**Kick-off memo: powered hand and arm orthosis, left arm**

Rehabilitation clinics treat people who cannot open or close the hand after a stroke or an injury, or with cerebral palsy. They want a worn, powered hand orthosis exoskeleton that exercises the hand and helps with everyday grips. The elbow follows the wearer without power. The wrist and four fingers are powered, and the thumb needs no drive. We plan 100 a year, each built to a scan of its wearer's arm.

**Reference wearer**
- Elbow to wrist 257 mm; wrist 160 to 180 mm round.
- Knuckles 81 to 88 mm ahead of the wrist, 22 mm apart.
- Finger bones: index and ring 45, 26, 24 mm; middle 49, 29, 25; little 37, 21, 21.

**Targets**
- Elbow: at least 80° of free travel; end stops take 20 N m.
- Wrist: 15° up to 45° down, 3.7 N m peak throughout, full travel within 7 s.
- Fingers: an empty hand shuts within 4 s; at least 8 N at each fingertip; the structure takes 20 N there.
- Grips things up to 50 mm across. Design payload 1.5 kg with the forearm level.
- Worn mass at most 1.4 kg; width at most 130 mm, to pass chair arms.
- No tether. The clinics' chargers take 7.4 V packs. One charge lasts a 20-minute exercise session.
- The grip stays if power fails. The wearer can still get free with the other hand, without tools and with no pull above 40 N.
- Weak muscle signals open and shut the hand. One stop control cuts all power.
- Stands sweat and splashes; padding comes out for washing.

**Means.** We are a small orthopaedic device firm with scanning, printing, machining and sewing in house. Outside suppliers cover moulding, casting, sheet metal, plating, textiles, electronics and catalogue drives.

**Design reasoning**

## What the arm asks of the machine

With the forearm level and the fingers straight, 1.5 kg at the middle fingertip, the farthest, hangs 88 + 49 + 29 + 25 = 191 mm from the wrist: 14.7 N × 0.191 m = 2.8 N m. The hand unit, about 0.52 kg taken at 90 mm, adds 0.46 N m, and the wearer's own hand, about 0.4 kg at 70 mm, 0.27 N m. The sum of 3.5 N m is only 5% inside the 3.7 N m peak, on estimated masses; but with the hand level the actuator's screw holds 4.5 N m. The other cases are 20 N at a fingertip and 20 N m on the elbow's stops.

## Fitting one arm at a time

1. **Shells printed from the scan.** An injection tool would serve one wearer. A sheet formed over a cast would still need hinge seats, stops and strap seats bonded on. Laser-sintered PA12 takes all of these in one piece. Walls are 3.5 mm, with 3 mm of felt inside on hook tape (not drawn yet), so it peels out for washing.

2. **Hinges sunk in the walls.** Hinges outside the shells would add width on both sides. Stainless leaves of 3 and 4 mm therefore lie in pockets under felt. That leaves 74 mm between the elbow cushions and 62 mm at the wrist. A wrist 62 wide and 52 thick is about π × 57 = 179 mm round.

3. **Elbow stops away from the axis.** Horns on the far walls meet 54 mm from the axis, so 20 N m puts 20 / 0.054 = 370 N on them. Swellings on the crowns stop extension. Disc springs add light friction, so the upper shell does not flop while it is put on.

## Turning the wrist without a lump beside it

4. **A linear actuator on the back of the arm.** A 0.127 N m gearmotor on the hinge axis would need another 3.7 / 0.127 = 29:1 of gearing, standing out at the side. A bought 12 mm actuator with 50 mm stroke lies along the arm instead.
   - Its lever is 45 mm near neutral and 29.7 mm at full flexion. With current limited to 125 N it gives 125 × 0.0297 = 3.7 N m at that worst place.
   - From 20° up to 50° down takes 49 mm, or 6.2 s at 8 mm/s.
   - Its screw locks itself and holds 100 N, so there is no brake.

5. **Mounts for 150 N.** The rear pin stands 16 mm above the bracket's foot. A pull tips the bracket about its toe, 32 mm ahead of the heel screw: 150 × 16 / 32 = 75 N. A long screw from inside the arm holds the heel. In front, a pillar and two ribs carry the lug down to the drive base's screws.

6. **Wrist bushes with end play.** The actuator sits 15 mm off the middle, so the far pivot gets 150 × 56 / 82 = 102 N, or 4 MPa on its 5 × 5.1 mm acetal bush. Each side has 0.4 mm of end play, because two sintered widths must fit each other.

## Bending fingers from outside them

7. **Linkages, not cords or joint motors.** A cord only pulls, and a stiff hand must also be opened. A motor at the knuckle would need 8 N × 95 mm = 0.76 N m, six times the stall torque of a gearmotor that fits the 22 mm finger pitch. A rigid linkage on the back of each finger pushes both ways and leaves the palm free.

8. **A screw drive for each finger.** A 75:1 gearmotor, 10 mm wide and 12 high, turns an M3 screw in a 20 mm housing.
   - At the current limit of 36 N mm, with 21% passed on, the nut pushes 2π × 36 × 0.21 / 0.5 = 95 N.
   - Less than half the work gets through, so the finger cannot drive the screw back and the grip stays.
   - A ball bearing takes the thrust. Two 2 mm rods take side load off the screw.
   - The 11.2 mm stroke takes 3.3 s at the unloaded 410 rpm.

9. **Joints carried round the wearer's own.** Crank and guide link carry the first bar round the knuckle; rocker and strut carry the middle link round the next joint. Over the full stroke the joints bend 47°, 38° and 18°. The first saddle strays up to 3 mm from a true arc, which the soft cuff takes up. Under it, felt on 1 mm hook tape peels out for washing. Felt of 1 mm, no thicker than the tape, could let the hooks reach the skin, so it is 3 mm thick like the liners, and the saddle leaves 3 + 1 = 4 mm for both. Four links come in three lengths to suit the finger bones; the rest are common.

10. **Slim metal links.** All but the bronze short link at the nut are milled from 7075-T6: mostly tongues 3.9 mm thick in 4 mm slots, on 2 mm pivots. The guide link's pin may see an estimated 200 N, which is 200 / (2 × 3.14) = 32 MPa in double shear.

11. **A fixed thumb guard.** It is part of the hand shell and holds the thumb opposed to index and middle finger. Those two drives have their own earlier stops, to stay clear of the guard.

## Power, signals and getting free

12. **Supply.** With all motors at their limits the 6 V rail gives 0.74 + 4 × 0.51 = 2.8 A, or 17 W. At 90% conversion that draws 19 W from the pack, and the electronics take up to 0.5 A more, or 3.7 W. A 7.4 V, 1.2 Ah pack holds 8.9 Wh, which lasts 8.9 / 22.7 = 0.39 h, or 23 minutes. It latches in beside the forearm. A latching button switches the transistor that feeds everything.

13. **Crossing the wrist.** One 14-core ribbon, 75 mm long between its clamps and set in waves, follows them from 27 to 63 mm apart inside a knit sleeve. The actuator has its own lead. Two muscle sensors lie on the forearm felt.

14. **Keeping sweat out.** Both boards are varnished. Foam seals the lid and the battery socket, and slit silicone bungs close round the leads.

15. **Release by hand.** A tab draws the pin between crank and push rod, which frees the two outer joints. The hook-and-loop cuffs peel open, and a ring draws the actuator's front pin.

## Making 100 a year

- **Sintered PA12:** shells, wrist section, drive base, housings, saddles and box. No tooling; pin holes and bush seats are reamed afterwards.
- **Milled 7075-T6:** the links. Slots end in the round of a slitting saw, and inside corners are 2.2 mm or more.
- **Laser-cut:** stainless leaves, bronze short links, felt cushions, foam and silicone seals.
- **Turned:** acetal bushes, lead screws, grooved pins.
- **Cut and sewn or formed:** webbing, felt liners, knit gusset.
- **Bought:** actuator, gearmotors, bearings, potentiometers, pack, sensors, screws.

## Assembly and service

1. Build each drive and lay it on its floor; pin on the inner links; lower the housing; add the outer links, saddles and cuffs.
2. Screw the drive base to the hand shell with seven screws. Hook on four finger modules, one screw each from the palm side. Plug in and close the hood.
3. Bond the wrist section to the forearm shell; fit bracket, leaves, straps and liner; join the upper arm.
4. Fit holder, tray and board, with battery and sensor leads plugged in while the board is in hand.
5. Hinge on the hand, fit the gusset, clamp the ribbon, close the lid, pin the actuator, latch the pack.

For service, take off the hood cover, unplug the finger, undo the palm strap and peel back the hand liner. Then remove the module's screw, slide the module 8 mm ahead and lift it off.

## Check against the brief

- **Elbow travel:** met, 90.5°. **20 N m on the stops:** to be tested.
- **Wrist travel, time:** met by calculation: 20° up, 50° down; 6.2 s at the catalogue speed, to be tested under load. **Torque:** not shown. It is 3.7 N m at the worst lever, with no margin, and 125 × 0.0319 = 4.0 N m at the 45° asked for, before pivot friction and the spread of the current limit. Both are to be measured; if they take more than 0.3 N m, the lever must grow, and the travel shrink toward the 60° asked for, to stay within the 50 mm stroke.
- **Shutting time:** about 3.3 s for an empty hand at the unloaded speed. That leaves 18% for the drag of screw and linkage and for a low pack, so the 4 s are still to be proved by timing.
- **Fingertip force:** to be tested; estimated 9 N open, 17 halfway, 14 shut. **20 N on the structure:** to be tested.
- **50 mm grip:** to be tested; estimated limit 55 mm. A 66 mm can does not go in.
- **Payload:** the wrist covers it by calculation: with the hand level, the 100 N that the screw holds gives 100 × 0.045 = 4.5 N m against 3.5. The grip is to be tested.
- **Mass:** met on estimate, against 1.4 kg. The budget is 1.05 kg, but upper arm, forearm, actuator, hand and fingers add up to 0.167 + 0.460 + 0.040 + 0.316 + 0.205 = 1.19 kg, so the budget must be corrected.
- **Width:** met, 118 mm, from the battery latch's tab to the elbow screws.
- **Wrist girth:** 62 mm between cushions takes 179 of the 180 mm, and the felt gives 3 mm more. But 1 mm of hook tape under each cushion would leave 60 mm, so leaves or cushions must make room for it; each wearer is fitted.
- **Supply and session:** 7.4 V and no tether, met; 23 minutes by calculation with every motor at its limit.
- **Grip without power:** met by self-locking screws.
- **Release:** to be tested; estimated 15 N on a tab, and 35 N on the ring under load. The knuckle stays bent until its cuff is peeled.
- **Muscle control, sweat and splashes:** to be tested. **Stop:** met. **Washable padding:** met for the felt pads under the four first finger saddles, which peel off their hook tape. Liners and cushions are meant to do the same, but their tape isn't in the model yet: it must be added, with room for it behind the felt. The felt's hold after washing is to be tested.

Known weak spots:
- With all five motors at their limits in 45 °C air, the 6 V converter is estimated at 158 °C against its 150 °C limit. That could burn the wearer. Before release the main board must get a converter with lower losses, which may take more room: its rise has to come down from 158 - 45 = 113 °C to below 150 - 45 = 105 °C, with a margin, and the box and the shell under it must stay cool enough to touch; both are to be measured. The model does not have this change yet: it still shows the present converter.
- The housing hooks have 0.1 mm of play, less than the print scatter, so some need fitting by hand.
- The middle saddle and forearm shell have thin slivers, which must be thickened or trimmed away before release.
- The link pivots have no seals and need regreasing; a wear test has to set how often.

design.py (build123d, millimetres) builds the pieces and their assembly, and ends with product, the parts list, where each made piece names the folder of its shop programs. Its other words: bodies: what moves as one, the first standing still; joins: how the copies of a body hold; joints: a tree, each at 0 in the pose drawn; stops: copies that meet at the end of a range; loops: pins that close a linkage; couples: gears, screws, belts and cables; cables: drawn only; order: each copy with the way it comes from, and how far; show: about six seconds of the product at work; stands: false if it is held, hung or bolted down; mounted: what a wall, door or bench holds; slings: cloth or cord fast to two bodies; yearly: how many are made in a year; spec: the ratings, loads, sizes and flows of such a product; drives: what moves each axis; tools: tool points with their payload. Part 1 of 4:

FILE: design.py
"""Powered orthosis for a left arm: passive elbow, powered wrist and four powered fingers."""

import functools
import math
from bisect import bisect
from collections import namedtuple
from itertools import accumulate

from build123d import *


# ---------------------------------------------------------------- sizes: arm
# Arm pieces: X runs to the fingers, Z to the back of the arm, the thumb lies at -Y. The origin is on the wrist axis.
WRIST_HEIGHT = 98.5
ELBOW = (-256, 23)  # x, z of the elbow axis
ELBOW_GAP = 4
ELBOW_RANGE = (-3.5, 87)
WRIST_RANGE = (-20, 50)
WALL, RIM = 3.5, 1.2
LINER, LINER_PRESSED = 3, 2.8
LEAD_IN = 0.3
PITCH = {1.6: 0.35, 2: 0.4, 3: 0.5, 4: 0.7, 5: 0.8, 6: 1}  # ISO metric coarse threads
BOND = 0.15  # glue line of the lap joint

# Rows of the sculpted bodies: x, y0, y1, z0, z1, fullness, height of the widest line. The far side follows the near one
UPPER_ROWS = (  # from the elbow axis
    (-146, -57, 45, -111, 3, 2.3, -40), (-124, -55, 45, -103, 7, 2.3, -35), (-104, -53, 45, -95, 12, 2.3, -29), (-84, -51, 46, -85, 22, 2.3, -20),
    (-59, -49, 46, -73, 36, 2.3, -9), (-34, -47, 46, -63, 50, 2.3, 2), (-16, -46, 46, -56, 57, 2.3, 8), (2, -46, 46, -53, 60, 2.3, 11), (18, -46, 46, -52, 61, 2.3, 12))
FOREARM_ROWS = (
    (-274, -46, 46, -28, 85, 2.3, 36), (-258, -46, 46, -30, 83, 2.3, 34), (-230, -46, 46, -34, 79, 2.3, 31), (-200, -45, 45, -38, 76, 2.3, 27), (-170, -43, 43, -42, 70, 2.3, 22),
    (-145, -40, 40, -45, 63, 2.3, 17), (-120, -38, 38, -49, 55, 2.4, 12), (-80, -37.5, 37.5, -58, 42, 2.5, 3), (-40, -37.5, 37.5, -68, 29, 2.6, -5), (0, -37.5, 37.5, -72, 22, 2.7, -9))
WRIST_ROWS = (
    (-146, -42, 42, -48, 66, 2.35, 18), (-124, -40, 40, -52, 59, 2.4, 13), (-100, -39.5, 39.5, -56, 51, 2.45, 8),
    (-80, -39.5, 39.5, -60, 43, 2.5, 3), (-40, -40, 40, -68, 29, 2.6, -5), (1, -40, 40, -72, 22, 2.7, -9))
# The hand's roof rises toward the wrist, so that both liners lie alike over the hinge and the wearer's wrist axis lies on it
HAND_ROWS = ((0, -46, 46, -95, 22, 3.5, -12), (30, -45, 49, -68, 19, 3.8, -10), (65, -44, 51, -44, 15, 4, -7), (98, -43, 51, -36, 15, 4, -5))
THUMB_ROWS = (
    (0, -8, 12, -12, 12, 2.2, 0), (22, -19, 20, -19, 26, 2.3, 2), (48, -25, 20, -19, 30, 2.4, 8),
    (70, -19, 17, -19, 21, 2.2, 2), (86, -16, 15, -18, 18, 2, 0), (98, -14, 14, -16, 16, 2, 0))
THUMB = Pos(14, -32, -22) * Rot(0, 0, 8) * Rot(0, 26, 0)  # it holds the thumb opposed, facing index and middle finger
THUMB_WALL, THUMB_BLEND, BLEND_SUNK = 3, 14, 0.1

# Trim lines seen from the side: x, z, corner radius
UPPER_TRIM = ((-ELBOW_GAP / 2, 80), (-ELBOW_GAP / 2, -2, 5), (-15, -14.5, 25), (-79, -62, 60), (-125, -69, 28), (-142, -31, 40), (-142, -2, 14), (-120, 27), (-120, 80))
LAP_END = -104  # the forearm shell runs on inside the wrist section
FOREARM_TRIM = ((ELBOW[0] + ELBOW_GAP / 2, 100), (ELBOW[0] + ELBOW_GAP / 2, 21, 5), (-241, 8.5, 20), (-205, -3, 80), (LAP_END, -11), (LAP_END, 100))
WRIST_TRIM = ((-121, 100), (-116, -11, 3), (-60, -22, 100), (-6, -32, 9), (-1, 0, 80), (-8, 28), (-8, 100))  # its front rim leans back, clear of the raised hand
HAND_TRIM = ((2, 40), (2, -36, 5), (25, -42, 20), (80, -14, 20), (95, 4, 14), (95, 40))
NEAR_TRIM = (*HAND_TRIM[:2], (36, -47, 6), (44, -32, 6), (83, -32, 6), (83, -14, 10), *HAND_TRIM[-2:])  # the near wall runs on down to the thumb
# The guard is open to the palm; its trim line is seen along the Z of THUMB_VIEW
THUMB_TRIM, THUMB_VIEW = ((-10, -12), (20, -8, 40), (60, -8, 16), (62, 30), (120, 30), (120, -40), (-10, -40)), Rot(12, 15, 0)
VENT = 6
UPPER_VENTS = ((-80, -16), (-63, 15), (-105, 14))  # x, y
FOREARM_VENTS = ((-173, -4), (-129, -5))
STOP_RADIUS, STOP_LENGTH = 13, 38  # swellings on the crowns that meet as the extension stop
UPPER_STOP = Pos(0, 0, 51) * Rot(0, -13, 0) * Rot(0, 0, 180)
FOREARM_STOP = Pos(ELBOW[0], 0, 74.5) * Rot(0, 4, 0)
# Flexion stop: a horn on each shell's far wall. Their faces meet 54 from the axis, while the rims are still apart: 20 N m puts 370 N on them, and on the far pivot
HORN, HORN_Y, HORN_ANGLE = ((26, 8), (46, 0, 10), (66, 0, 3), (42, 26, 8), (26, 20, 5)), (40, 47), -41  # outline along and behind its face; across the arm; the slope of the forearm's face
# Liners: the middle of the lower edge, its slope, and the length
UPPER_LINER, UPPER_LINER_LENGTH = Pos(-70, 0, -32) * Rot(0, -24, 0), 92
FOREARM_LINER, FOREARM_LINER_LENGTH = Pos(-166, 0, 6) * Rot(0, 9, 0), 126
WRIST_LINER, WRIST_LINER_LENGTH = Pos(-51, 0, -23.5) * Rot(0, 10.5, 0), 73
HAND_LINER, HAND_LINER_LENGTH = Pos(48.5, 0, 1), 83
# A stretch gusset from liner to liner keeps the skin out of the gap over the wrist: its rows on the forearm and on the hand, its ends and its lower edge
GUSSET_ARM, GUSSET_HAND, GUSSET_ENDS, GUSSET_EDGE = (-22, -7), (7, 24), (-17, 19), 7.5
GUSSET, GUSSET_PRESSED = 1, 0.8
# Two muscle sensors cling to the forearm liner, over the finger extensors and flexors; their leads go up to the box between the two liners
ELECTRODE, ELECTRODE_AT, ELECTRODE_TURNS, ELECTRODE_SUNK = (24, 14, 3), -205, (-15, 75), 0.3  # turns: from the crown toward the far side
ARM_CENTRE, SENSOR_LEAD, SENSOR_LANES = 15, 1.2, (-1.7, 1.7)

# Side hinges: stainless leaves, acetal bushes and shoulder screws; disc springs keep the elbow from flopping while it is put on.
# They lie sunk in the walls, under felt: the elbow has 74 between its cushions and the wrist 62, and the felt gives 3 more
LEAF, THICK_LEAF, LEAF_RADIUS, ELBOW_EYE, WRIST_LEAF_WIDTH = 3, 4, 5, 6.5, 8.5  # the pivots are screwed into the thick leaves
LEAF_PLAY, LEAF_FIT = 1, 0.2  # the forearm's leaf lies in a close pocket, whose wall takes the stops' load
ELBOW_LEAF = ((0, 0), (15.5, -5), (21, 11))  # pivot and two screws
WRIST_LEAF = ((0, 0), (-22, -21), (-50, -13))
ELBOW_FACE, ELBOW_PAD = 49, 52  # half widths: outside of the forearm's leaf, outside of the pads
WRIST_FACE, WRIST_PAD, WRIST_BOSS = 38, 40, 46.5
BOSS_WEB, BOSS_WEB_THICK = ((-2.5, 3), (5, 10), (5, 3)), 3.6  # it runs each boss of the hand up into the rim
ELBOW_CUSHION, ELBOW_CUSHION_HOLE, ELBOW_CUSHION_THICK, WRIST_CUSHION = 22, 13, 4, 14  # across, at the pivot
ELBOW_PIN, ELBOW_SHOULDER, WRIST_PIN, WRIST_SHOULDER, HINGE_PLAY = 6, 5, 5, 6, 0.05
ELBOW_SEAT, ELBOW_BUSH, WRIST_SEAT, WRIST_BUSH = 8, 3.9, 7, 5.1
ELBOW_FLANGE, WRIST_FLANGE, DISC_SPRING = (12, 1), (10, 1), (6.2, 12.5)  # DIN 2093 C12.5
BUSH_PRESS, BUSH_SPARE = 0.09, 0.1  # a bush's bore is reamed over size, and closes as it is pressed in
SHELL_SCREW, UPPER_SCREW, SHELL_HEAD, SHELL_HEAD_HIGH = 6, 10, 6.9, 1.9  # M3
HEAD_PLAY = 0.8  # as the hand bends down, a groove inside its near wall passes over the wrist leaf's front screw
WRIST_END_PLAY = 0.4  # at each bush's flange and under each pivot's head, so that the hand swings freely however the two sintered shells come out in width
WRIST_INNER = WRIST_FACE + WRIST_FLANGE[1] + WRIST_END_PLAY
UPPER_FACE = ELBOW_FACE - THICK_LEAF - ELBOW_FLANGE[1]
M3_CLEAR, INSERT_HOLE, RIVET_HOLE = 3.4, 4, 3.2

# Webbing. A run is a list of (straight length, then a bend's angle, its inside radius) and starts STRAP_END before its rivet
WEBBING, STRAP_WIDTH, PALM_STRAP_WIDTH, STRAP_END = 1.2, 30, 20, 7
STRAP_RUN = ((34, -14, 40), (22, -166, 34), (30, 0, 0))
TAB_FOLD = 1.2
TAB_RUN = ((19, 200, TAB_FOLD), (5.9, -20, 3), (11.6, 0, 0))
PALM_FOLD, PALM_RISE = 2, 8
PALM_RUN = ((9, 104, 8), (74, 76, 9), (PALM_RISE, -180, PALM_FOLD), (30, -60, 14), (32, 0, 0))
TAPE, TAPE_INSET = 1, 1  # hook tape on a strap's free end, loop tape where that comes to lie
LOOP_RUN, PALM_LOOP_RUN = ((STRAP_RUN[1][0], -130, STRAP_RUN[1][2] + WEBBING),), ((PALM_RUN[1][0], 0, 0),)
BUCKLE_WIRE, BUCKLE_WIDTH, BUCKLE_HEIGHT, BUCKLE_BEND, BUCKLE_GAP = 2.5, 36, 14, 3, 0.4
TAB_SEAT, STRAP_SEAT, RIVET_CAP = 3.6, 3.8, (7, 0.8)  # wall under a rivet; its flat caps
GUARD_SEAT = 4.8  # under the palm strap's rivet: it lifts the strap's bed, which leaves the thumb guard's rim whole
# Rivet seats: place, side, then pitch, yaw and lean
UPPER_TAB = ((-66, -47.5, -32), -1, -24, 7, 9)
UPPER_STRAP = ((-74, 45.5, -20), 1, -28, 0, 0)
FOREARM_TAB = ((-178, -42, 8), -1, 12, 4, 7)
FOREARM_STRAP = ((-165, 43, 14), 1, -15, -12, 0)
PALM_SEAT = ((41, -49.5, -37), -1, 16, 0, 0)
BUCKLE_SWING = (55, 4)

# ---------------------------------------------------------------- sizes: electronics, on a deck that follows the forearm's crown
DECK_PITCH = 16.5
DECK = Rot(0, DECK_PITCH, 0)
PLATE_AT, PLATE = 22, 2  # the cream plate under the box
BOX_AT = (-79, -24, PLATE_AT + PLATE)
BOX_LENGTH, BOX_WIDTH, BOX_HEIGHT, BOX_WALL, BOX_FLOOR = 68, 36, 17, 1.6, 1.5
# From the middle of the box's floor:
BOX_SCREWS = ((-22, 6), (20, 6))
LID_SCREWS, LID_SCREW_HEIGHT = ((23, -1), (-26, 1)), 7  # x, side
BUTTON_AT, BUTTON, BUTTON_SKIN, BUTTON_SUNK = (0, 1.5), 15, 0.5, 0.4  # a nitrile skin, bonded into the lid over the switch
SWITCH_AT, SWITCH_BODY, SWITCH_FOOT, SWITCH_STEM, SWITCH_CAP, BUTTON_STROKE = (-1, 2.5), (5.8, 5.5), 3.4, 2.5, (7, 3), 2  # it stands on the board
SOUND_AT, SOUND_HOLE, SOUND_RINGS = (21, 2), 1.2, ((2.2, 6), (4.4, 10))
LAMP_AT, LIGHT_PIPE = (13.8, 2), (2, 10)
BATTERY_PLUG_AT, BATTERY_WAY = (-13, -10.5), (10.6, 5.2)  # under the board, and the opening below it
SENSOR_PLUG_AT, SENSOR_WAY = (-18.5, 12.5), (8, 5)  # likewise
ACTUATOR_PLUG_AT, ACTUATOR_WAY, HARNESS_PLUG_AT = (-5, 12.2), (9, 4.4), (26.7, 1)
ACTUATOR_LEAD, TIE_AT, TIE = 2, (-13, 25.2, 6.4), (1.8, 0.8)  # the lead is tied to a shelf on the lid, level with its socket
# Seals against sweat and splashes: foam under the lid's rim and round the battery's socket, a membrane under the sound holes, and slit silicone bungs round the leads
GASKET, GASKET_PRESSED, SOCKET_SEAL, MEMBRANE = 1.5, 1, (14, 8.4), (12, 0.3)
ACTUATOR_BUNG, SENSOR_BUNG, SENSOR_BUNG_AT, BUNG_SQUEEZE, BUNG_SLIT, BUNG_COLLAR = 2, 3, -6.5, 0.6, 0.4, 1
MAIN_BOARD, MAIN_BOARD_AT = (63, 31, 1.2), 3.7
MAIN_BOARD_SCREWS, MAIN_BOARD_POSTS = ((-22.5, -12.5), (28.5, 12.5)), ((10, 14.5), (8, -14.5), (-6, 14.5), (29, -13.5))
BOARD_HOLE, BOARD_POST, PILOT, TAPPING_CLEAR, TAPPING_HEAD = 2.4, 5, 1.7, 2.4, 4.8
LUG_WIDTH, LUG_DEPTH = 5.5, 4.5
SLEEVE_Y, SLEEVE_HEIGHT = -21, 32
SPIGOT, SPIGOT_LENGTH, CLAMP_SCREW, CLAMP_EAR = (26, 14), 6, 9.7, 2  # the upper half of each spigot is a clamp that grips the ribbon
RIBBON, RIBBON_WAY, HARNESS_WAY = 0.8, (12, 0.65), (16, 3.4)  # its channel under a clamp, and the window for its plug
RIBBON_FOLD, RIBBON_WAVE, RIBBON_FOLDS = 3.1, 6.2, 4  # it is heat-set in waves: 75 long between the clamps, which lie 27 to 63 apart
SLEEVE_LENGTH, SLEEVE_WALL, SLEEVE_RIBS, SLEEVE_HEM, SLEEVE_SAG = 48.5, 1, 12, 8, 4

BATTERY = (65, 18, 30)
BATTERY_AT = (-79.5, -52, -5)
HOLDER_ENDS, HOLDER_WALL, HOLDER_PLAY, HOLDER_BEVEL = (-116, -44), 2, 0.2, 2.5
HOLDER_BACK = BATTERY_AT[1] + BATTERY[1] / 2 + HOLDER_WALL
LADDER_POSTS, LADDER_POST = (-109, -82, -55), 4
HOLDER_SCREW, HOLDER_SEAT = (-78, -6), -38  # x, z; y of its seat on the wrist section
CONTACT_AT, CONTACT = (-90, 1), (10, 6)
LATCH_X, LATCH_WIDTH, LATCH_THICK, LATCH_AT, LATCH_BARB, LATCH_TAB = 16, 12, 1.6, -57.5, 0.8, 6.5  # it lies beside the thumb notch; 4 N on its tab frees the pack
KEY_X, KEY = -22, (2, 14, 1.5)  # a rib in the bay: put in any other way, the pack stands out by its length

# Wrist actuator: X runs from its rear eye to its rod
ACTUATOR_Y, ACTUATOR_CLOSED, ACTUATOR_STROKE = 15, 102, 50
ACTUATOR_CASE, ACTUATOR_TUBE, ACTUATOR_ROD = (6, 43, 15, 17), (ACTUATOR_CLOSED - 9, 12, 11), 9
ACTUATOR_EYE, ACTUATOR_TONGUE, ACTUATOR_HOLE = 4, 6, 4.2
ACTUATOR_PRESS = 0.04  # of its tube and cap
CLEVIS_THREAD, ROD_END, CLEVIS_STUD = 6, -8.5, -14  # M6, from the front eye
ACTUATOR_PIN, ACTUATOR_PIN_PLAY, FORK_WIDTH = 4, 0.03, 19
CLIP_GROOVE, CLIP_THICK, PIN_HEAD, PIN_TAIL = 3.2, 0.6, (5.5, 1.5), 1.2  # DIN 6799 3.2
GROOVE_AT, GROOVE_WIDTH = FORK_WIDTH + 0.2, 0.65
REAR_PIN = (-114.5, 41)  # on the deck
ROD_PIN = (6, 44.5)  # on the hand
PEDESTAL_AT, PEDESTAL = -106, (42, 21, 4)
BRACKET_AT, BRACKET_FOOT, BRACKET_ROOT, BRACKET_SCREWS = 25, 3.5, 6.5, (-103, -93)  # screws
HEEL_SCREW_AT, HEEL_SCREW, HEEL_REACH = -120.5, 16, 4.8  # from inside the arm, through both shells: it holds the heel down when the actuator pulls
RELEASE_HEAD, RELEASE_RING, RING_SWING, RELEASE_BALL = (7, 7), (22, 1.6), 35, 0.4  # the front pin pulls out by its ring, to the far side

# ---------------------------------------------------------------- sizes: hand
HAND_PITCH = 13
HAND = Rot(0, HAND_PITCH, 0)
HOOD_DECK, MIDDLE_DECK, HAND_DECK = 20.5, 18, 16  # the drive base stands on three flats, which step down with the roof
DECK_LINE = ((15, HOOD_DECK, 10), (29, MIDDLE_DECK, 10), (39, MIDDLE_DECK, 10), (53, HAND_DECK, 10), (100, HAND_DECK))
FINGERS = ("index", "middle", "ring", "little")
FINGER_PITCH, INDEX_Y = 22, -28
FINGER_Y = [INDEX_Y + k * FINGER_PITCH for k in range(len(FINGERS))]
FINGER_FLOOR = (21, 22, 22.5, 21)  # the housings follow the arch of the knuckles
HOOD_SIDES = (FINGER_Y[0] - FINGER_PITCH / 2, FINGER_Y[-1] + FINGER_PITCH / 2)
HOOD_REAR, HOOD_STEP, HOOD_FRONT, BASE_FRONT, HOOD_TOP, HOOD_WALL = 6, 14, 22, 93, 39, 2
PILLAR, PILLAR_RIB = ((HOOD_REAR, 13.8), (5.5, 23.5)), 23  # it carries the wrist lug down to two screws; two ribs tie it to the bed from that height up
FIN, FIN_LENGTH, FIN_TOP, FIN_ROOT = 1.5, 30, 36, 2  # a fin on each side of the ring finger's housing braces the lug on the bed
CORNER_SCREW_X, CORNER_BOSS = 84, 10  # a screw behind the hooks of index and little finger holds each front corner of the bed down
BASE_SCREWS = ((10, 9.5, HOOD_DECK), (10, 19.5, HOOD_DECK), (34, 9.5, MIDDLE_DECK), (34, 22, MIDDLE_DECK), (80, 5, HAND_DECK), (CORNER_SCREW_X, FINGER_Y[-1], HAND_DECK))
INDEX_SCREW = (CORNER_SCREW_X, INDEX_Y, HAND_DECK)  # this one goes in from above, since the thumb guard lies below it
BASE_SCREW, BASE_SCREW_SUNK = 6, 2.6  # M3
HAND_BOARD, HAND_BOARD_AT = (11, 83, 1), (14.2, 5.5, 20.7)
HAND_BOARD_SCREWS = ((-2.2, -39), (-2.2, 39))
HAND_PLUGS = (-14.2, -5.3, 23, 31.9)  # finger sockets along the board
HARNESS_PLUG, HAND_PLUG_X = -27.6, -2.2
COVER_SCREW_X, COVER_SEAT, COVER_STRAP, SEAM = 10.4, 35, (22.5, 32), 0.3  # the hood's rear half comes off the plugs; a strap behind the pillar ties its two sides

# A finger module is drawn from the side: X from the housing's rear end, Y up from its floor, Z toward the thumb.
HOUSING_WIDTH, FLOOR, FLOOR_LENGTH = 20, 1.5, 67.5
# The nose hooks under a lip at the front of the drive base, and one screw holds the tail; with that out, the module slides ahead and lifts off
LIP_AT, LIP, HOOK, HOOK_REACH, HOOK_PLAY, MODULE_SLIDE, MODULE_SEAT = BASE_FRONT - HOOD_FRONT, 2.3, 4.8, 2.8, 0.1, 8, 2
HOOK_SIDE = ((75.5, -HOOK, 2), (LIP_AT - HOOK_REACH, -HOOK), (LIP_AT - HOOK_REACH, -LIP - HOOK_PLAY, 0.6), (LIP_AT + 0.2, -LIP - HOOK_PLAY), (LIP_AT + 0.2, 0))
HOUSING_SIDE = ((0, FLOOR), (0, 16.5), (34, 17, 6), (43, 33, 10), (66, 33, 13), (73, 15, 20), (78, 0, 4), *HOOK_SIDE, (FLOOR_LENGTH + 0.3, 0), (FLOOR_LENGTH + 0.3, FLOOR))
RIBS, RIBS_AT, RIB_PITCH, RIB_HEIGHT = 5, 25.5, 2, 0.3  # across the housing's top
MODULE_SCREW, FLOOR_SCREW = (4.5, 7.6), (23.5, -7.4)  # x, z
MODULE_SCREW_SIDES = (-1, 1, 1, 1)  # a housing takes its screw on either side; the index finger's lies away from the thumb guard
NOSE_SLOT, NOSE_WIDTH = 45.5, 10.4  # the slot runs back far enough for the crank to open the finger
PUNCH_HOLE = 1.2  # a punch drives a housing pin out through it
SCREW_HEIGHT = 7.5  # axis of motor and lead screw
MOTOR_FACE, MOTOR, GEARBOX, MOTOR_SHAFT, MOTOR_FLAT = 18, (24, 12, 10), 9, (3, 10), 1  # N20 gearmotor
MOTOR_TAGS, TAG = 2.5, 1.2  # solder tags: from the axis, and their length
HUB_AT, HUB, HUB_BORE_DEPTH, HUB_COLLAR, SET_SCREW_AT = 19, (7.5, 10.5), 9.5, (4.8, 0.5), 4
BEARING, DRIVE_FLOAT = (3, 10, 4), 0.1  # 623; motor and screw float in their seats and line up with the nut
BEARING_AT = HUB_AT + HUB[1] + HUB_COLLAR[1]
BEARING_SHOULDER = 8.2  # it takes the grip's thrust, and runs round the lower half of the outer ring
LEAD_SCREW, LEAD, LEAD_SCREW_END = 3, PITCH[3], 57.5  # M3; screw and guide rods run in PTFE grease, which is renewed through the nose slot
NUT_OPEN, NUT_SHUT, SOFT_LIMIT = 41, 52.2, 0.1  # the nut's pin at its two stops; the controller halts short of them
NUT_ENDS = (49, 50.3, NUT_SHUT, NUT_SHUT)  # index and middle finger pinch against the thumb's tip, which stands out of the guard; their own stops keep them 5 off its rim
NUT_PLACES = (44.2, 43.7, 45.5, 46)
NUT_REAR, NUT_FRONT, NUT_PIN, NUT_WING, NUT_FOOT, NUT_WIDTH = 3, 4.5, 5, 2.5, 3.5, 14
GUIDE_ROD, GUIDE_AT, GUIDE_HEIGHT, GUIDE_SIDE = 26, 34.6, 6.5, 5.3  # two rods take the link's side load off the screw
BED_ENDS, BED_WIDTH, BED_HEIGHTS, BED_PLAY = (27.5, 60.6), 14.2, (11.5, 8.4), 0.25  # the floor's two blocks
TRACK_AT, TRACK, WIPER = 38.6, (16, 1, 6), 4  # strip potentiometer
CRANK_PIVOT, GUIDE_PIVOT = Vector(64.5, 8), Vector(71.5, 3.5)

# Links, each from its first pivot. Bar and middle link are the couplers of two four-bar linkages, which carry them round the wearer's knuckle and middle joint.
# Over the whole stroke the knuckle bends by 47 degrees, the middle joint by 38 and the last by 18; index and middle finger meet the thumb at three quarters of that.
# The first saddle stays within 3 of an arc about the knuckle; the soft cuffs take that up.
PIN, PIN_RUNS, PIN_PRESS, LINK_PIN, HOUSING_PIN = 2, 2.04, 0.01, 10, 18
PIN_KNURL = (2.08, 3)  # a housing pin is knurled at its outer end only, which lies within the far wall: diameter, length
EYE, BARREL, TONGUE, SLOT = 2.75, 10, 3.9, 4
# Hand release: the push rod hangs on the crank by a pull pin. Its tab lies on the crank's far face, and a rubber ring keeps it on the near one
PIN_PLAY, PULL_HEAD, PULL_TAB, KEEPER, PULL_TIP = 0.03, (4, 0.7), (20, 5.5, 0.8), (1.5, 1), 0.6
KEEPER_AT, KEEPER_GROOVE = PULL_TAB[2] + BARREL, KEEPER[1] + 0.1
FORK_DEPTH, STRUT_FORK, MIDDLE_FORK, GUIDE_FORK, FORK_ROOT = 6.5, 7.5, 13.5, 16.5, 2.5  # depths of the slots, and the full width behind them
SAW, HUB_SAW, CORNER = 25, 63, 2.2  # slitting saws that leave the slots' round bottoms; inside corners
ROD, SHANK, LEVER, CRANK_SHANK, BAR_EYE, TIP_WEB, CUFF_THREAD = 3.5, 4, 4.5, 5, 3.75, 5, 1.6
SHORT_LINK, SHORT_THICK, SHORT_EYE, GUIDE_LINK = 19, 3.5, 2.3, 28  # one drives the crank, the other guides the bar
CRANK_END, CRANK_LOBE, CRANK_SAW = Vector(51.5, 0), Vector(22, 7.5), Vector(10, -17)
CRANK_TAIL = CRANK_LOBE.normalized() * 7.5
ROCKER_MIDDLE, ROCKER_HORN, ROCKER_END = Vector(28, 0), Vector(22, 6.5), Vector(31, -20)
STRUT = 25
TIP_HEEL, TIP_END = Vector(12.5, -14), Vector(33, 0)
TIP_SCREWS = (TIP_HEEL, TIP_HEEL - TIP_HEEL.normalized() * 5.5)
BAR_SCREW_PITCH, BAR_BRANCH, MIDDLE_SCREW_PITCH = 7, 12, 6
BAR_GUIDE = Vector(15.5, 0).rotate(Axis.Z, 40)  # with the long guide link, the first saddle moves at least as far as the nut all through the stroke

# Four links come in three lengths. The bar's pivots for guide link, rocker and strut, and its knee; the middle link's for strut and tip lever, and its saddle's place before that
Size = namedtuple("Size", "guide knee top end push_rod ear middle_end saddle tip_rod")
USUAL = Size(BAR_GUIDE, Vector(51.5, -1), Vector(72.5, 8), Vector(77.5, -5.5), 71, Vector(24.5, 4.5), Vector(53.5, 0), 8, 55.5)  # phalanges 45, 26, 24; knuckle at 64, -24
LONG = Size(BAR_GUIDE, Vector(56, -0.5), Vector(74.5, 6.5), Vector(83.5, -5.5), 71.5, Vector(31, 8.5), Vector(58.5, 0), 9, 62)  # 49, 29, 25; at 65.5, -24
SHORT = Size(BAR_GUIDE, Vector(45.5, -6), Vector(63.5, 2.5), Vector(69.5, -13), 62, Vector(25.5, 4.5), Vector(51.5, 0), 6.5, 57.5)  # 37, 21, 21; at 59, -24.5
FINGER_SIZES = (USUAL, LONG, USUAL, SHORT)

# A saddle presses on the back of each phalanx, at (place, angle) from its screws. Its cuff is a band of back-to-back hook-and-loop tape that is bonded into its slot
# and closes on itself: the finger is laid in, and a pull on the tab frees it. Each is (width, bore across and bore high as drawn), and takes up a finger 3 smaller or 2 larger
PROXIMAL_SEAT, MIDDLE_SEAT, TIP_SEAT = ((-4, -15.5), 3), ((8.5, -10), 52), ((8, -20), -58)
PROXIMAL_CUFF, MIDDLE_CUFF, TIP_CUFF = (12, 18.5, 21.5), (9, 17, 17), (9, 15.5, 15.5)
BAND, BAND_GAP, BAND_CORNER, BAND_FLAT, BAND_TAB = 0.8, 0.1, 5, 2, 7
BRIDGE, BRIDGE_WIDTH, BRIDGE_HOLLOW, BRIDGE_ROCK, SADDLE_WALL = 1.5, 11, 9, 45, 1.5  # under the band: hollow across the finger and rounded along it
SADDLE_PAD, PROXIMAL_HOLLOW = 3, 12  # felt under the proximal saddle, and the hollow that takes it with its hook tape
FLANGE, CUFF_PLAY, CUFF_SCREW, CRADLE_REACH = 2.4, 0.25, 6, 19  # the cradle's curl stays 3 clear of the fingertip
CUFF_HOLE, SEATING_HOLE = 1.8, 2  # in its wider holes the proximal saddle is pushed home on its bar before the screws are tightened

# ---------------------------------------------------------------- sculpted bodies


def section(x, y0, y1, z0, z1, n, mid):
    """The outline across X at x: y0 to y1 wide at height mid, z0 to z1 high; n is 2 for an ellipse, more for a fuller one."""
    y, half, edges = (y0 + y1) / 2, (y1 - y0) / 2, []
    for high in (z1 - mid, z0 - mid):
        turns = [k * math.pi / 400 for k in range(401)]
        rise = [abs(math.sin(t)) ** (2 / n) if 0 < k < 400 else 0 for k, t in enumerate(turns)]
        fine = [Vector(x, y + half * math.copysign(abs(math.cos(t)) ** (2 / n), math.cos(t)), mid + high * r) for t, r in zip(turns, rise)]
        run = [0, *accumulate((b - a).length for a, b in zip(fine, fine[1:]))]
        spots = [(bisect(run, s := run[-1] * k / 12) - 1, s) for k in range(1, 12)]
        points = [fine[0], *(fine[i] + (fine[i + 1] - fine[i]) * ((s - run[i]) / (run[i + 1] - run[i])) for i, s in spots), fine[-1]]
        ways = [Vector(0, 0, way * high).normalized() * (run[-1] / 12) for way in (1, -1)]
        edges.append(Edge.make_spline(points, ways, parameters=list(range(13)), scale=False))
    return Wire(edges)


def even(rows, count=14):
    """Rows at even steps, on curves that pass through the given ones and never overshoot them."""
    steps = [b[0] - a[0] for a, b in zip(rows, rows[1:])]
    rates = [[(v - u) / h for u, v in zip(a, b)] for a, b, h in zip(rows, rows[1:], steps)]
    slopes = [rates[0], *([2 * p * q / (p + q) if p * q > 0 else 0 for p, q in zip(a, b)] for a, b in zip(rates, rates[1:])), rates[-1]]
    out = []
    for i in range(count):
        s, k = i * sum(steps) / (count - 1), 0
        while k < len(steps) - 1 and s > steps[k]:
            s, k = s - steps[k], k + 1
        t, h = s / steps[k], steps[k]
        out.append([(1 + 2 * t) * (1 - t) ** 2 * a + t * (1 - t) ** 2 * h * p + t * t * (3 - 2 * t) * b + t * t * (t - 1) * h * q
                    for a, b, p, q in zip(rows[k], rows[k + 1], slopes[k], slopes[k + 1])])
    return out


def inset(rows, wall):
    """The rows of the face that lies a wall's thickness inside."""
    near = [(rows[max(k - 1, 0)], rows[min(k + 1, len(rows) - 1)]) for k in range(len(rows))]
    return [[r[0], *(r[i] + wall * math.hypot(1, (b[i] - a[i]) / (b[0] - a[0])) * (1 if i % 2 else -1) for i in range(1, 5)), *r[5:]] for r, (a, b) in zip(rows, near)]


@functools.cache
def body(rows, wall=0.0):
    """A smooth solid along X through rows (x, y0, y1, z0, z1, n, mid). With wall: the room inside, which runs 1 past both ends."""
    rows = even(rows)
    if wall:
        rows = inset(rows, wall)
        rows[0][0] -= 1
        rows[-1][0] += 1
    return Solid.make_loft([section(*r) for r in rows])


# ---------------------------------------------------------------- sketches and features that several pieces share
UP = (Align.CENTER, Align.CENTER, Align.MIN)
DOWN = (Align.CENTER, Align.CENTER, Align.MAX)
CUT = Mode.SUBTRACT
SIDES = (-1, 1)
FLIP = Rot(180, 0, 0)
SIDE = Rot(90, 0, 0)  # turns a piece that is drawn from the side upright


def outline(corners):
    """A polygon through (x, y) or (x, y, radius)."""
    with BuildSketch() as sketch:
        Polygon(*[c[:2] for c in corners], align=None)
        for c in corners:
            if len(c) > 2:
                fillet(sketch.vertices().sort_by_distance(Vector(*c[:2]))[0], c[2])
    face = sketch.face()
    return face if face.normal_at().Z > 0 else -face


def grown(corners, radius):
    """A polygon grown by radius, with round corners."""
    with BuildSketch() as sketch:
        add(outline(corners))
        offset(amount=radius)
    return sketch.sketch


def heading(way):
    return math.degrees(math.atan2(way.Y, way.X))


def spot(place, *at):
    return (place * Pos(*at)).position


def link_outline(bars, eyes, corner=CORNER):
    """Round-ended bars (from, to, width) and eyes (place, radius); drawn oversize and taken back, which rounds every inside corner."""
    with BuildSketch() as sketch:
        for a, b, width in bars:
            with Locations((a + b) / 2):
                SlotCenterToCenter((b - a).length, width + 2 * corner, rotation=heading(b - a))
        for at, radius in eyes:
            with Locations(at):
                Circle(radius + corner)
        offset(amount=-corner)
    return sketch.sketch


def block(xs, ys, zs, mode=Mode.ADD):
    """A box between the given pairs of coordinates."""
    with Locations((min(xs), min(ys), min(zs))):
        Box(abs(xs[1] - xs[0]), abs(ys[1] - ys[0]), abs(zs[1] - zs[0]), align=Align.MIN, mode=mode)


def peg(place, d, z0, z1, mode=Mode.ADD):
    """A cylinder along the Z of place, from z0 to z1."""
    with Locations(place * Pos(0, 0, min(z0, z1))):
        Cylinder(d / 2, abs(z1 - z0), align=UP, mode=mode)


def seat_hole(place, d, depth):
    """A hole from place along its Z, with a lead-in at its mouth."""
    peg(place, d, 0, depth, CUT)
    with Locations(place * Pos(0, 0, -LEAD_IN)):
        Cone(d / 2 + 2 * LEAD_IN, d / 2 - LEAD_IN, 3 * LEAD_IN, align=UP, mode=CUT)


def countersunk(place, depth):
    """The hole of a countersunk M3 screw whose head's face lies at place, with room above it."""
    with Locations(place):
        CounterSinkHole(M3_CLEAR / 2, 6.72 / 2, depth, 90)


def flank(x, z, side):
    """A place in the arm's middle plane whose Z points to that side, and whose X points to the fingers."""
    return Pos(x, 0, z) * Rot(-90 * side, 0, 0)


def slab(sketch, y0, y1, mode=Mode.ADD):
    """A side view drawn out across the arm from y0 to y1."""
    extrude(Pos(0, y0, 0) * SIDE * sketch, abs(y1 - y0), dir=(0, math.copysign(1, y1 - y0), 0), mode=mode)


def seat(at, side, pitch, yaw, lean):
    """Where webbing lies on a shell: X runs down the webbing, Z away from the arm."""
    return Pos(at) * Rot(0, 0, yaw) * Rot(0, pitch, 0) * Rot(lean, 0, 0) * Plane((0, 0, 0), (0, 0, -1), (0, side, 0)).location


def rivet_seat(place, thick, width=0):
    """A flat on both faces of a wall, and the rivet's hole; a shallow bed of the webbing's width keeps it from turning."""
    peg(place, 10, -thick, 0)
    peg(place, 12, 0, 4, CUT)
    peg(place, RIVET_CAP[0] + 0.6, -thick - 4, -thick, CUT)
    peg(place, RIVET_HOLE, -thick - 1, 1, CUT)
    if width:
        with Locations(place * Pos(-STRAP_END - 0.2, 0, 0)):
            Box(4 * STRAP_END, width + 0.4, 4, align=(Align.MIN, Align.CENTER, Align.MIN), mode=CUT)


def stop_swelling():
    with BuildPart() as swelling:
        with BuildSketch():
            add(outline(((-12, 0), (STOP_LENGTH, 0), (STOP_LENGTH, STOP_RADIUS, STOP_RADIUS - 1), (-12, STOP_RADIUS, STOP_RADIUS - 1))))
        revolve(axis=Axis.X)
    return swelling.part


def rounded_slab(sketch, y0, y1, radius):
    with BuildPart() as plate:
        slab(sketch, y0, y1)
        fillet([edge for end in plate.faces().filter_by(Axis.Y) for edge in end.edges()], radius)
    return plate.part


def elbow_shell(rows, trim, stop, horn, holes, face, play):
    """An arm shell with its two stops and the pads that the elbow leaves are screwed to."""
    with BuildPart() as flexion_stop:
        add(rounded_slab(horn, *HORN_Y, RIM))
        add(body(rows, WALL - 0.2), mode=CUT)
    with BuildPart() as shell:
        add(body(rows))
        add(stop * stop_swelling())
        fillet(shell.edges(Select.NEW), 7)
        add(rounded_slab(grown(holes, 9), -ELBOW_PAD, ELBOW_PAD, 4))
        fillet(shell.edges(Select.NEW), 4)
        add(body(rows, WALL), mode=CUT)
        slab(outline(trim), -70, 70, Mode.INTERSECT)
        fillet(shell.edges(Select.NEW), RIM)
        add(flexion_stop.part)
        for side in SIDES:
            slab(grown(holes, LEAF_RADIUS + play), side * 30, side * face, CUT)
            peg(flank(*holes[0], side), 2 * ELBOW_EYE + 1.4, 30, UPPER_FACE + 0.4, CUT)
            peg(flank(*holes[0], side), ELBOW_CUSHION + 1.5, 30, UPPER_FACE - LEAF + 0.3, CUT)
            for x, z in holes[1:]:
                peg(flank(x, z, side), 9, face, ELBOW_PAD - 2)
                peg(flank(x, z, side), M3_CLEAR, face, ELBOW_PAD, CUT)
    return shell.part


def band_line(run, layer, thick, start):
    """One face of a band that follows a run, seen from the side."""
    at, way = Vector(-start, layer), Vector(1, 0)
    with BuildLine() as line:
        for length, angle, radius in run:
            at = Line(at, at + way * length) @ 1
            if angle:
                arc = JernArc(at, way, radius + (layer if angle < 0 else thick - layer), angle)
                at, way = arc @ 1, arc % 1
    return line.edges(), at


def band_side(run, thick=WEBBING, start=STRAP_END, filled=False):
    """The side view of a band, or of all that it wraps."""
    (first, first_end), (second, second_end) = (band_line(run, layer, thick, start) for layer in (0, thick))
    with BuildSketch() as sketch:
        with BuildLine():
            add(first)
            Line(first_end, second_end)
            Line((-start, 0), (-start, thick))
            if filled:
                Line((-start, thick), second_end)
            else:
                add(second)
        make_face()
    return sketch.sketch


def run_end(run):
    """The place on a band's first face at its far end."""
    place = Pos(-STRAP_END, 0, 0)
    for length, angle, radius in run:
        centre = radius + WEBBING if angle > 0 else -radius
        place = place * Pos(length, 0, centre) * Rot(0, -angle, 0) * Pos(0, 0, -centre)
    return place


BOX_SPIGOT = Pos(BOX_LENGTH / 2, SLEEVE_Y - BOX_AT[1], SLEEVE_HEIGHT - BOX_AT[2])
HOOD_SPIGOT = Pos(HOOD_REAR, SLEEVE_Y, SLEEVE_HEIGHT - 0.3) * Rot(0, 0, 180)
CLAMP_SCREWS = [Pos((SPIGOT_LENGTH + SEAM) / 2, side * CLAMP_SCREW, 0) for side in SIDES]


def half_spigot(start, keep, hole):
    """Half of the oval stub that the wrist sleeve is drawn over; X runs out from the wall."""
    with BuildPart() as half:
        with BuildSketch(Plane.YZ.offset(start)):
            SlotOverall(*SPIGOT)
        extrude(amount=SPIGOT_LENGTH - start)
        split(bisect_by=Plane.XY, keep=keep)
        for place in CLAMP_SCREWS:
            peg(place, hole, -SPIGOT[1], SPIGOT[1], CUT)
    return half.part


def spigot(place):
    """The fixed half, and the ribbon's channel through it and the wall behind."""
    add(place * half_spigot(-1, Keep.BOTTOM, PILOT))
    with Locations(place):
        block((-HOOD_WALL - 0.5, SPIGOT_LENGTH), (-RIBBON_WAY[0] / 2, RIBBON_WAY[0] / 2), (-RIBBON_WAY[1], 0), CUT)


# ---------------------------------------------------------------- shells
UPPER_HOLES = tuple((-x, z) for x, z in ELBOW_LEAF)
FOREARM_HOLES = tuple((ELBOW[0] + x, ELBOW[1] + z) for x, z in ELBOW_LEAF)
HEEL_HEAD = DECK * Pos(HEEL_SCREW_AT, ACTUATOR_Y, BRACKET_AT + HEEL_REACH - HEEL_SCREW) * FLIP
PALM_PLACE = seat(*PALM_SEAT) * Rot(180, 0, 0) * Pos(0, 0, GUARD_SEAT)
PALM_LOOP = (*PALM_RUN[:2], (PALM_RISE, 0, 0))  # as far as the slot in the far wall


def make_upper_arm_shell():
    horn = Rot(0, 0, HORN_ANGLE - ELBOW_RANGE[1]) * outline([(x, -y, *radius) for x, y, *radius in HORN])
    with BuildPart() as shell:
        add(elbow_shell(UPPER_ROWS, UPPER_TRIM, UPPER_STOP, horn, UPPER_HOLES, UPPER_FACE, LEAF_PLAY))
        for side in SIDES:
            slab(Rot(0, 0, -ELBOW_RANGE[1]) * grown(ELBOW_LEAF, LEAF_RADIUS + 1.1), side * 30, side * (ELBOW_FACE + 0.4), CUT)  # the other leaf swings here
            peg(flank(0, 0, side), 2 * LEAF_RADIUS + 6, 30, ELBOW_FACE + 0.4, CUT)
            slab(grown((*UPPER_HOLES[:2], tuple(a - b for a, b in zip(*UPPER_HOLES[1:]))), LEAF_RADIUS + LEAF_PLAY), side * 30, side * UPPER_FACE, CUT)  # its own leaf slides in here
            for x, z in UPPER_HOLES[1:]:
                peg(flank(x, z, side), SHELL_HEAD + 0.6, UPPER_FACE - LEAF + UPPER_SCREW, 55, CUT)
        for x, y in UPPER_VENTS:
            peg(Pos(x, y, 0), VENT, -10, 70, CUT)
        rivet_seat(seat(*UPPER_TAB), TAB_SEAT, STRAP_WIDTH)
        rivet_seat(seat(*UPPER_STRAP), STRAP_SEAT, STRAP_WIDTH)
    return shell.part


def make_forearm_shell():
    horn = Pos(ELBOW) * Rot(0, 0, HORN_ANGLE) * outline(HORN)
    with BuildPart() as shell:
        add(elbow_shell(FOREARM_ROWS, FOREARM_TRIM, FOREARM_STOP, horn, FOREARM_HOLES, ELBOW_FACE, LEAF_FIT))
        for side in SIDES:  # the other leaf swings here
            slab(Pos(ELBOW) * Rot(0, 0, ELBOW_RANGE[1]) * grown(UPPER_HOLES, LEAF_RADIUS + 1.1), side * 30, side * (UPPER_FACE + 0.4), CUT)
        for x, y in FOREARM_VENTS:
            peg(Pos(x, y, 0), VENT, 30, 90, CUT)
        countersunk(HEEL_HEAD, HEEL_SCREW)
        rivet_seat(seat(*FOREARM_TAB), TAB_SEAT, STRAP_WIDTH)
        rivet_seat(seat(*FOREARM_STRAP), STRAP_SEAT, STRAP_WIDTH)
    return shell.part

def make_wrist_section():
    box_x, box_y, _ = BOX_AT
    with BuildPart() as lap:
        add(body(FOREARM_ROWS, -BOND))
        block((-130, LAP_END + BOND), (-60, 60), (-40, 80), Mode.INTERSECT)
    with BuildPart() as pads:  # flat for the holder's plate, and the seats of the side screws
        with Locations(DECK):
            block((box_x - 30, box_x + 30), (box_y - 1, box_y + 17), (5, PLATE_AT))
        peg(DECK * flank(*HOLDER_SCREW, -1), 9, 28, -HOLDER_SEAT)
        for side in SIDES:
            for x, z in WRIST_LEAF[1:]:
                peg(flank(x, z, side), 8, WRIST_FACE - 2, WRIST_PAD)
        add(body(FOREARM_ROWS, WALL / 2), mode=CUT)
    with BuildPart() as shell:
        add(body(WRIST_ROWS))
        with BuildSketch(Plane(DECK * Pos(PEDESTAL_AT, ACTUATOR_Y, BRACKET_AT))):  # flares out under the actuator's bracket
            RectangleRounded(*PEDESTAL)
        extrude(amount=-30, taper=-12)
        fillet(shell.edges(Select.NEW), 8)
        add(body(FOREARM_ROWS, WALL), mode=CUT)
        slab(outline(WRIST_TRIM), -70, 70, Mode.INTERSECT)
        fillet(shell.edges(Select.NEW), RIM)
        add(pads.part)
        with Locations(DECK):
            block((HOLDER_ENDS[0] - 1, HOLDER_ENDS[1] + 1), (-50, box_y + BOX_WIDTH / 2 + 0.3), (PLATE_AT, 40), CUT)
        add(lap.part, mode=CUT)
        for side in SIDES:
            slab(wrist_leaf_outline(0.4), side * 20, side * WRIST_FACE, CUT)
            peg(flank(0, 0, side), 14.4, 20, 50, CUT)  # clears the hand's boss
            for x, z in WRIST_LEAF[1:]:
                peg(flank(x, z, side), M3_CLEAR, 20, 50, CUT)
                peg(flank(x, z, side), SHELL_HEAD + 1.5, WRIST_PAD, 50, CUT)
        for x, y in BOX_SCREWS:
            seat_hole(DECK * Pos(box_x + x, box_y + y, PLATE_AT) * FLIP, INSERT_HOLE, 5.2)
        for x in BRACKET_SCREWS:
            seat_hole(DECK * Pos(x, ACTUATOR_Y, BRACKET_AT) * FLIP, INSERT_HOLE, 5.5)
        peg(DECK * flank(*HOLDER_SCREW, -1), 9, -HOLDER_SEAT, 50, CUT)
        peg(DECK * flank(*HOLDER_SCREW, -1), INSERT_HOLE, 20, 50, CUT)
        peg(HEEL_HEAD, M3_CLEAR, -HEEL_SCREW, 0, CUT)
        with Locations(DECK * Pos(box_x + SENSOR_PLUG_AT[0], box_y + SENSOR_PLUG_AT[1], PLATE_AT)):
            Box(*SENSOR_WAY, 20, align=DOWN, mode=CUT)
    return shell.part


def module_screws():
    """x, y and the floor's height of the screws that hold the finger housings."""
    return [(HOOD_FRONT + MODULE_SCREW[0], y - side * MODULE_SCREW[1], floor) for y, floor, side in zip(FINGER_Y, FINGER_FLOOR, MODULE_SCREW_SIDES)]


def beyond_deck(z, start=0):
    """The side view of all that lies between the hand's deck and that height."""
    return outline(((start, z), (start, HOOD_DECK), *DECK_LINE, (DECK_LINE[-1][0], z)))


def thumb_guard():
    """Its mouth and its end are rounded inside and outside."""
    with BuildPart() as guard:
        add(body(THUMB_ROWS))
        add(body(THUMB_ROWS, THUMB_WALL), mode=CUT)
        fillet(guard.faces().filter_by(GeomType.PLANE).sort_by(Axis.X)[-1].edges(), RIM)
        extrude(THUMB_VIEW * outline(THUMB_TRIM), 70, both=True, mode=Mode.INTERSECT)
        fillet(guard.edges(Select.NEW), RIM)
    return guard.part


def make_hand_shell():
    with BuildPart() as deck:  # it carries the drive base
        block((HOOD_REAR - 2, BASE_FRONT + 1), (FINGER_Y[0] - 12, FINGER_Y[-1] + 11), (2, HOOD_DECK + 1))
        fillet(deck.edges().filter_by(Axis.Z), 5)
        slab(beyond_deck(0), -70, 70, Mode.INTERSECT)
        fillet(deck.edges(Select.NEW), 1)
        add(body(HAND_ROWS, WALL / 2), mode=CUT)
    with BuildPart() as kept:
        slab(outline(HAND_TRIM), 0, 80)
        slab(outline(NEAR_TRIM), -80, 0)
    with BuildSketch() as inside_rim:
        add(outline(NEAR_TRIM))
        offset(amount=-RIM)
    with BuildPart() as blend:  # it runs the guard into the near wall
        add(body(HAND_ROWS, BLEND_SUNK))
        add(THUMB * body(THUMB_ROWS, BLEND_SUNK))
        fillet(blend.edges(Select.NEW), THUMB_BLEND)
        slab(inside_rim.sketch, -80, -30, Mode.INTERSECT)
        add(body(HAND_ROWS, RIM), mode=CUT)
        add(THUMB * body(THUMB_ROWS, RIM), mode=CUT)
    half, slot = PALM_STRAP_WIDTH / 2 + 0.4, PALM_PLACE * run_end(PALM_LOOP)
    with BuildPart() as bed:  # the palm strap lies in it
        slab(band_side(PALM_LOOP, filled=True), -half, half)
    with BuildPart() as pad:  # the strap is drawn tight round a bar in the far wall
        block((-PALM_RISE, 7), (-half - 3, half + 3), (-2 * PALM_FOLD, 0))
        fillet(pad.edges(), RIM)
    with BuildPart() as turn:
        block((-36, PALM_FOLD + WEBBING + 0.6), (-half, half), (-10, 3))
        with BuildSketch(Plane.XZ):
            with Locations((-20, -PALM_FOLD)):
                SlotCenterToCenter(40, 2 * PALM_FOLD)
        extrude(amount=half, both=True, mode=CUT)
    head = Vector(WRIST_LEAF[1])
    with BuildSketch() as head_way:
        with BuildLine(mode=Mode.PRIVATE):
            swing = CenterArc((0, 0), head.length, heading(head) + HAND_PITCH, WRIST_RANGE[1])
        SlotArc(swing, SHELL_HEAD + 2 * HEAD_PLAY)
    with BuildPart() as shell:
        add(body(HAND_ROWS))
        add(body(HAND_ROWS, WALL), mode=CUT)
        add(kept.part, mode=Mode.INTERSECT)
        fillet(shell.edges(Select.NEW), RIM)
        add(THUMB * body(THUMB_ROWS, THUMB_WALL / 2), mode=CUT)
        add(THUMB * thumb_guard())
        add(blend.part)
        slab(beyond_deck(HOOD_TOP, HOOD_REAR - 0.3), -70, 70, CUT)
        add(deck.part)
        add(slot * pad.part)
        add(PALM_PLACE * bed.part, mode=CUT)
        add(slot * turn.part, mode=CUT)
        for side in SIDES:
            pivot = flank(0, 0, side)
            peg(pivot, 13, WRIST_INNER, WRIST_BOSS)
            add(rounded_slab(grown(BOSS_WEB, 2), side * (WRIST_INNER + 0.2), side * (WRIST_INNER + BOSS_WEB_THICK), RIM))
            peg(pivot, WRIST_CUSHION + 1, 20, WRIST_INNER, CUT)
            seat_hole(pivot * Pos(0, 0, WRIST_INNER), WRIST_SEAT, WRIST_SHOULDER)
            peg(pivot, 9.6, WRIST_FACE + WRIST_SHOULDER - WRIST_END_PLAY, 50, CUT)
        slab(head_way.sketch, -WRIST_PAD, -WRIST_PAD - SHELL_HEAD_HIGH - HEAD_PLAY, CUT)
        rivet_seat(seat(*PALM_SEAT), GUARD_SEAT)
        for x, y, z in BASE_SCREWS:
            countersunk(Pos(x, y, z - BASE_SCREW_SUNK) * FLIP, BASE_SCREW)
        seat_hole(Pos(INDEX_SCREW) * FLIP, INSERT_HOLE, 2 * WALL)
        for x, y, floor in module_screws():  # a driver reaches each finger module from the palm side, beside the guard
            peg(Pos(x, y, 0), TAPPING_HEAD, 0, floor, CUT)
        for at in HAND_BOARD_SCREWS:
            peg(Pos(HAND_BOARD_AT) * Pos(at), TAPPING_HEAD, -2.2, 0, CUT)
    return shell.part


def liner(rows, place, length):
    with BuildPart() as felt:
        Box(length, 130, 100, align=UP)
        add(place.inverse() * body(rows, WALL), mode=Mode.INTERSECT)
        add(place.inverse() * body(rows, WALL + LINER_PRESSED), mode=CUT)
    return felt.part


def make_upper_arm_liner():
    return liner(UPPER_ROWS, UPPER_LINER, UPPER_LINER_LENGTH)


def make_forearm_liner():
    return liner(FOREARM_ROWS, FOREARM_LINER, FOREARM_LINER_LENGTH)


def make_wrist_liner():
    return liner(FOREARM_ROWS, WRIST_LINER, WRIST_LINER_LENGTH)


def make_hand_liner():
    return liner(HAND_ROWS, HAND_LINER, HAND_LINER_LENGTH)


def gusset_form(depth):
    """The wrist from liner to liner, so far inside their faces."""
    rows = []
    for limb, place, xs in ((FOREARM_ROWS, Pos(), GUSSET_ARM), (HAND_ROWS, HAND, GUSSET_HAND)):
        fine = inset(even(limb, limb[-1][0] - limb[0][0] + 1), WALL + LINER_PRESSED + depth)
        rows += [place * section(*fine[x - limb[0][0]]) for x in xs]
    return Solid.make_loft(rows, ruled=True)


def make_wrist_gusset():
    with BuildPart() as gusset:
        add(gusset_form(0))
        block(GUSSET_ENDS, (-50, 50), (GUSSET_EDGE, 50), Mode.INTERSECT)
        add(gusset_form(GUSSET_PRESSED), mode=CUT)
    return gusset.part


def elbow_cushion_outline():
    return link_outline([(Vector(a), Vector(b), 2 * LEAF_RADIUS + 1) for a, b in zip(UPPER_HOLES, UPPER_HOLES[1:] + UPPER_HOLES[:1])], ((Vector(UPPER_HOLES[0]), ELBOW_CUSHION / 2),))


def make_elbow_cushion():
    """It covers the inner leaf; the pivot's head lies sunk in its hole, and the point of the bone with it."""
    with BuildPart() as cushion:
        extrude(elbow_cushion_outline(), ELBOW_CUSHION_THICK / 2, both=True)
        Hole(ELBOW_CUSHION_HOLE / 2)
    return cushion.part


def make_wrist_cushion():
    return disc(WRIST_CUSHION, LINER)


def make_electrode():
    """From its back; three steel bars touch the skin."""
    long, wide, thick = ELECTRODE
    with BuildPart() as sensor:
        with BuildSketch():
            RectangleRounded(long, wide, 4)
        extrude(amount=thick - 0.3)
        fillet(sensor.edges().group_by(Axis.Z)[-1], 1.5)
        with BuildSketch():
            with GridLocations(long / 3.5, 0, 3, 1):
                SlotOverall(wide - 5, 3, rotation=90)
        extrude(amount=thick)
    return sensor.part


# ---------------------------------------------------------------- straps
def make_arm_strap():
    """Webbing, drawn undone; on the arm its free end goes through the buckle and back, hook tape on loop tape."""
    with BuildPart() as strap:
        slab(band_side(STRAP_RUN), -STRAP_WIDTH / 2, STRAP_WIDTH / 2)
        peg(Pos(), RIVET_HOLE, -1, WEBBING + 1, CUT)
    return strap.part


def make_buckle_tab():
    with BuildPart() as tab:
        slab(band_side(TAB_RUN), -STRAP_WIDTH / 2, STRAP_WIDTH / 2)
        peg(Pos(), RIVET_HOLE, -1, 2 * WEBBING + 1, CUT)
    return tab.part


def make_palm_strap():
    """Webbing, drawn undone; on the hand its free end is laid back under the palm, hook tape on loop tape."""
    with BuildPart() as strap:
        slab(band_side(PALM_RUN), -PALM_STRAP_WIDTH / 2, PALM_STRAP_WIDTH / 2)
        peg(Pos(), RIVET_HOLE, -1, WEBBING + 1, CUT)
    return strap.part


def tape(run, width):
    """From where its length of strap begins."""
    with BuildPart() as strip:
        slab(band_side(run, TAPE, 0), TAPE_INSET - width / 2, width / 2 - TAPE_INSET)
    return strip.part


def make_arm_loop_tape():
    return tape(LOOP_RUN, STRAP_WIDTH)


def make_arm_hook_tape():
    return tape(STRAP_RUN[-1:], STRAP_WIDTH)


def make_palm_loop_tape():
    return tape(PALM_LOOP_RUN, PALM_STRAP_WIDTH)


def make_palm_hook_tape():
    return tape(PALM_RUN[-1:], PALM_STRAP_WIDTH)


def make_buckle():
    half = BUCKLE_WIDTH / 2
    with BuildPart() as buckle:
        with BuildLine() as wire:
            FilletPolyline((0, BUCKLE_GAP / 2), (0, half), (BUCKLE_HEIGHT, half), (BUCKLE_HEIGHT, -half), (0, -half), (0, -BUCKLE_GAP / 2), radius=BUCKLE_BEND)
        with BuildSketch(Plane.XZ.offset(-BUCKLE_GAP / 2)):
            Circle(BUCKLE_WIRE / 2)
        sweep(path=wire.wire())
    return buckle.part


# ---------------------------------------------------------------- side hinges
def leaf(shape, thick, holes, pivot):
    with BuildPart() as plate:
        extrude(shape, thick / 2, both=True)
        peg(Pos(holes[0]), pivot, -thick, thick, CUT)
        for hole in holes[1:]:
            peg(Pos(hole), 3, -thick, thick, CUT)  # M3
    return plate.part


def upper_leaf_outline():
    with BuildSketch() as sketch:
        add(grown(UPPER_HOLES, LEAF_RADIUS))
        Circle(ELBOW_EYE)
        fillet(sketch.vertices().sort_by_distance(Vector(UPPER_HOLES[2]).normalized() * 3)[:2], 2)
    return sketch.sketch


def make_upper_arm_leaf():
    return leaf(upper_leaf_outline(), LEAF, UPPER_HOLES, ELBOW_SEAT)


def make_forearm_leaf():
    return leaf(grown(ELBOW_LEAF, LEAF_RADIUS), THICK_LEAF, ELBOW_LEAF, ELBOW_PIN - 1)  # M5


def wrist_leaf_outline(play=0):
    pivot, first, second = (Vector(hole) for hole in WRIST_LEAF)
    width = WRIST_LEAF_WIDTH + 2 * play
    return link_outline(((pivot, first, width), (first, second, width)), ((pivot, LEAF_RADIUS + play),))


def make_wrist_leaf():
    return leaf(wrist_leaf_outline(), THICK_LEAF, WRIST_LEAF, WRIST_PIN - 1)  # M4


def bush(pin, outside, length, flange):
    """Flanged bush; the flange is the thrust face between the two halves of a hinge."""
    with BuildPart() as part:
        Cylinder(flange[0] / 2, flange[1], align=UP)
        Cylinder((outside + BUSH_PRESS) / 2, length, align=UP)
        chamfer(part.edges().sort_by(Axis.Z)[-1], LEAD_IN)
        peg(Pos(), pin + BUSH_SPARE, -1, length, CUT)
    return part.part


def make_elbow_bush():
    return bush(ELBOW_PIN, ELBOW_SEAT, ELBOW_BUSH, ELBOW_FLANGE)


def make_wrist_bush():
    return bush(WRIST_PIN, WRIST_SEAT, WRIST_BUSH, WRIST_FLANGE)


# ---------------------------------------------------------------- wrist drive
def make_actuator_bracket():
    """From the middle of its foot, under the pin."""
    high, half = REAR_PIN[1] - BRACKET_AT, FORK_WIDTH / 2
    toe = BRACKET_SCREWS[1] - REAR_PIN[0] + 4.5
    with BuildPart() as bracket:
        slab(outline(((-11, 0), (toe, 0), (toe, BRACKET_FOOT), (5, BRACKET_ROOT, 1), (5, high + 9, 6), (-11, high + 9, 9.5))), -half, half)
        fillet([e for f in bracket.faces().filter_by(Axis.Y) for e in f.edges() if e.center().Z > BRACKET_ROOT + 2], 0.8)
        gap = ACTUATOR_TONGUE / 2 + 0.2
        block((-ACTUATOR_EYE - 1, 6), (-gap, gap), (high - ACTUATOR_EYE - 1.5, high + ACTUATOR_EYE + 1), CUT)
        seat_hole(flank(0, high, 1) * Pos(0, 0, -half), ACTUATOR_PIN, FORK_WIDTH)
        for x in BRACKET_SCREWS:
            peg(Pos(x - REAR_PIN[0], 0, 0), M3_CLEAR, -1, BRACKET_FOOT, CUT)
            peg(Pos(x - REAR_PIN[0], 0, 0), 6.2, BRACKET_FOOT, BRACKET_ROOT, CUT)
        seat_hole(Pos(HEEL_SCREW_AT - REAR_PIN[0], 0, 0), INSERT_HOLE, 5.5)
    return bracket.part
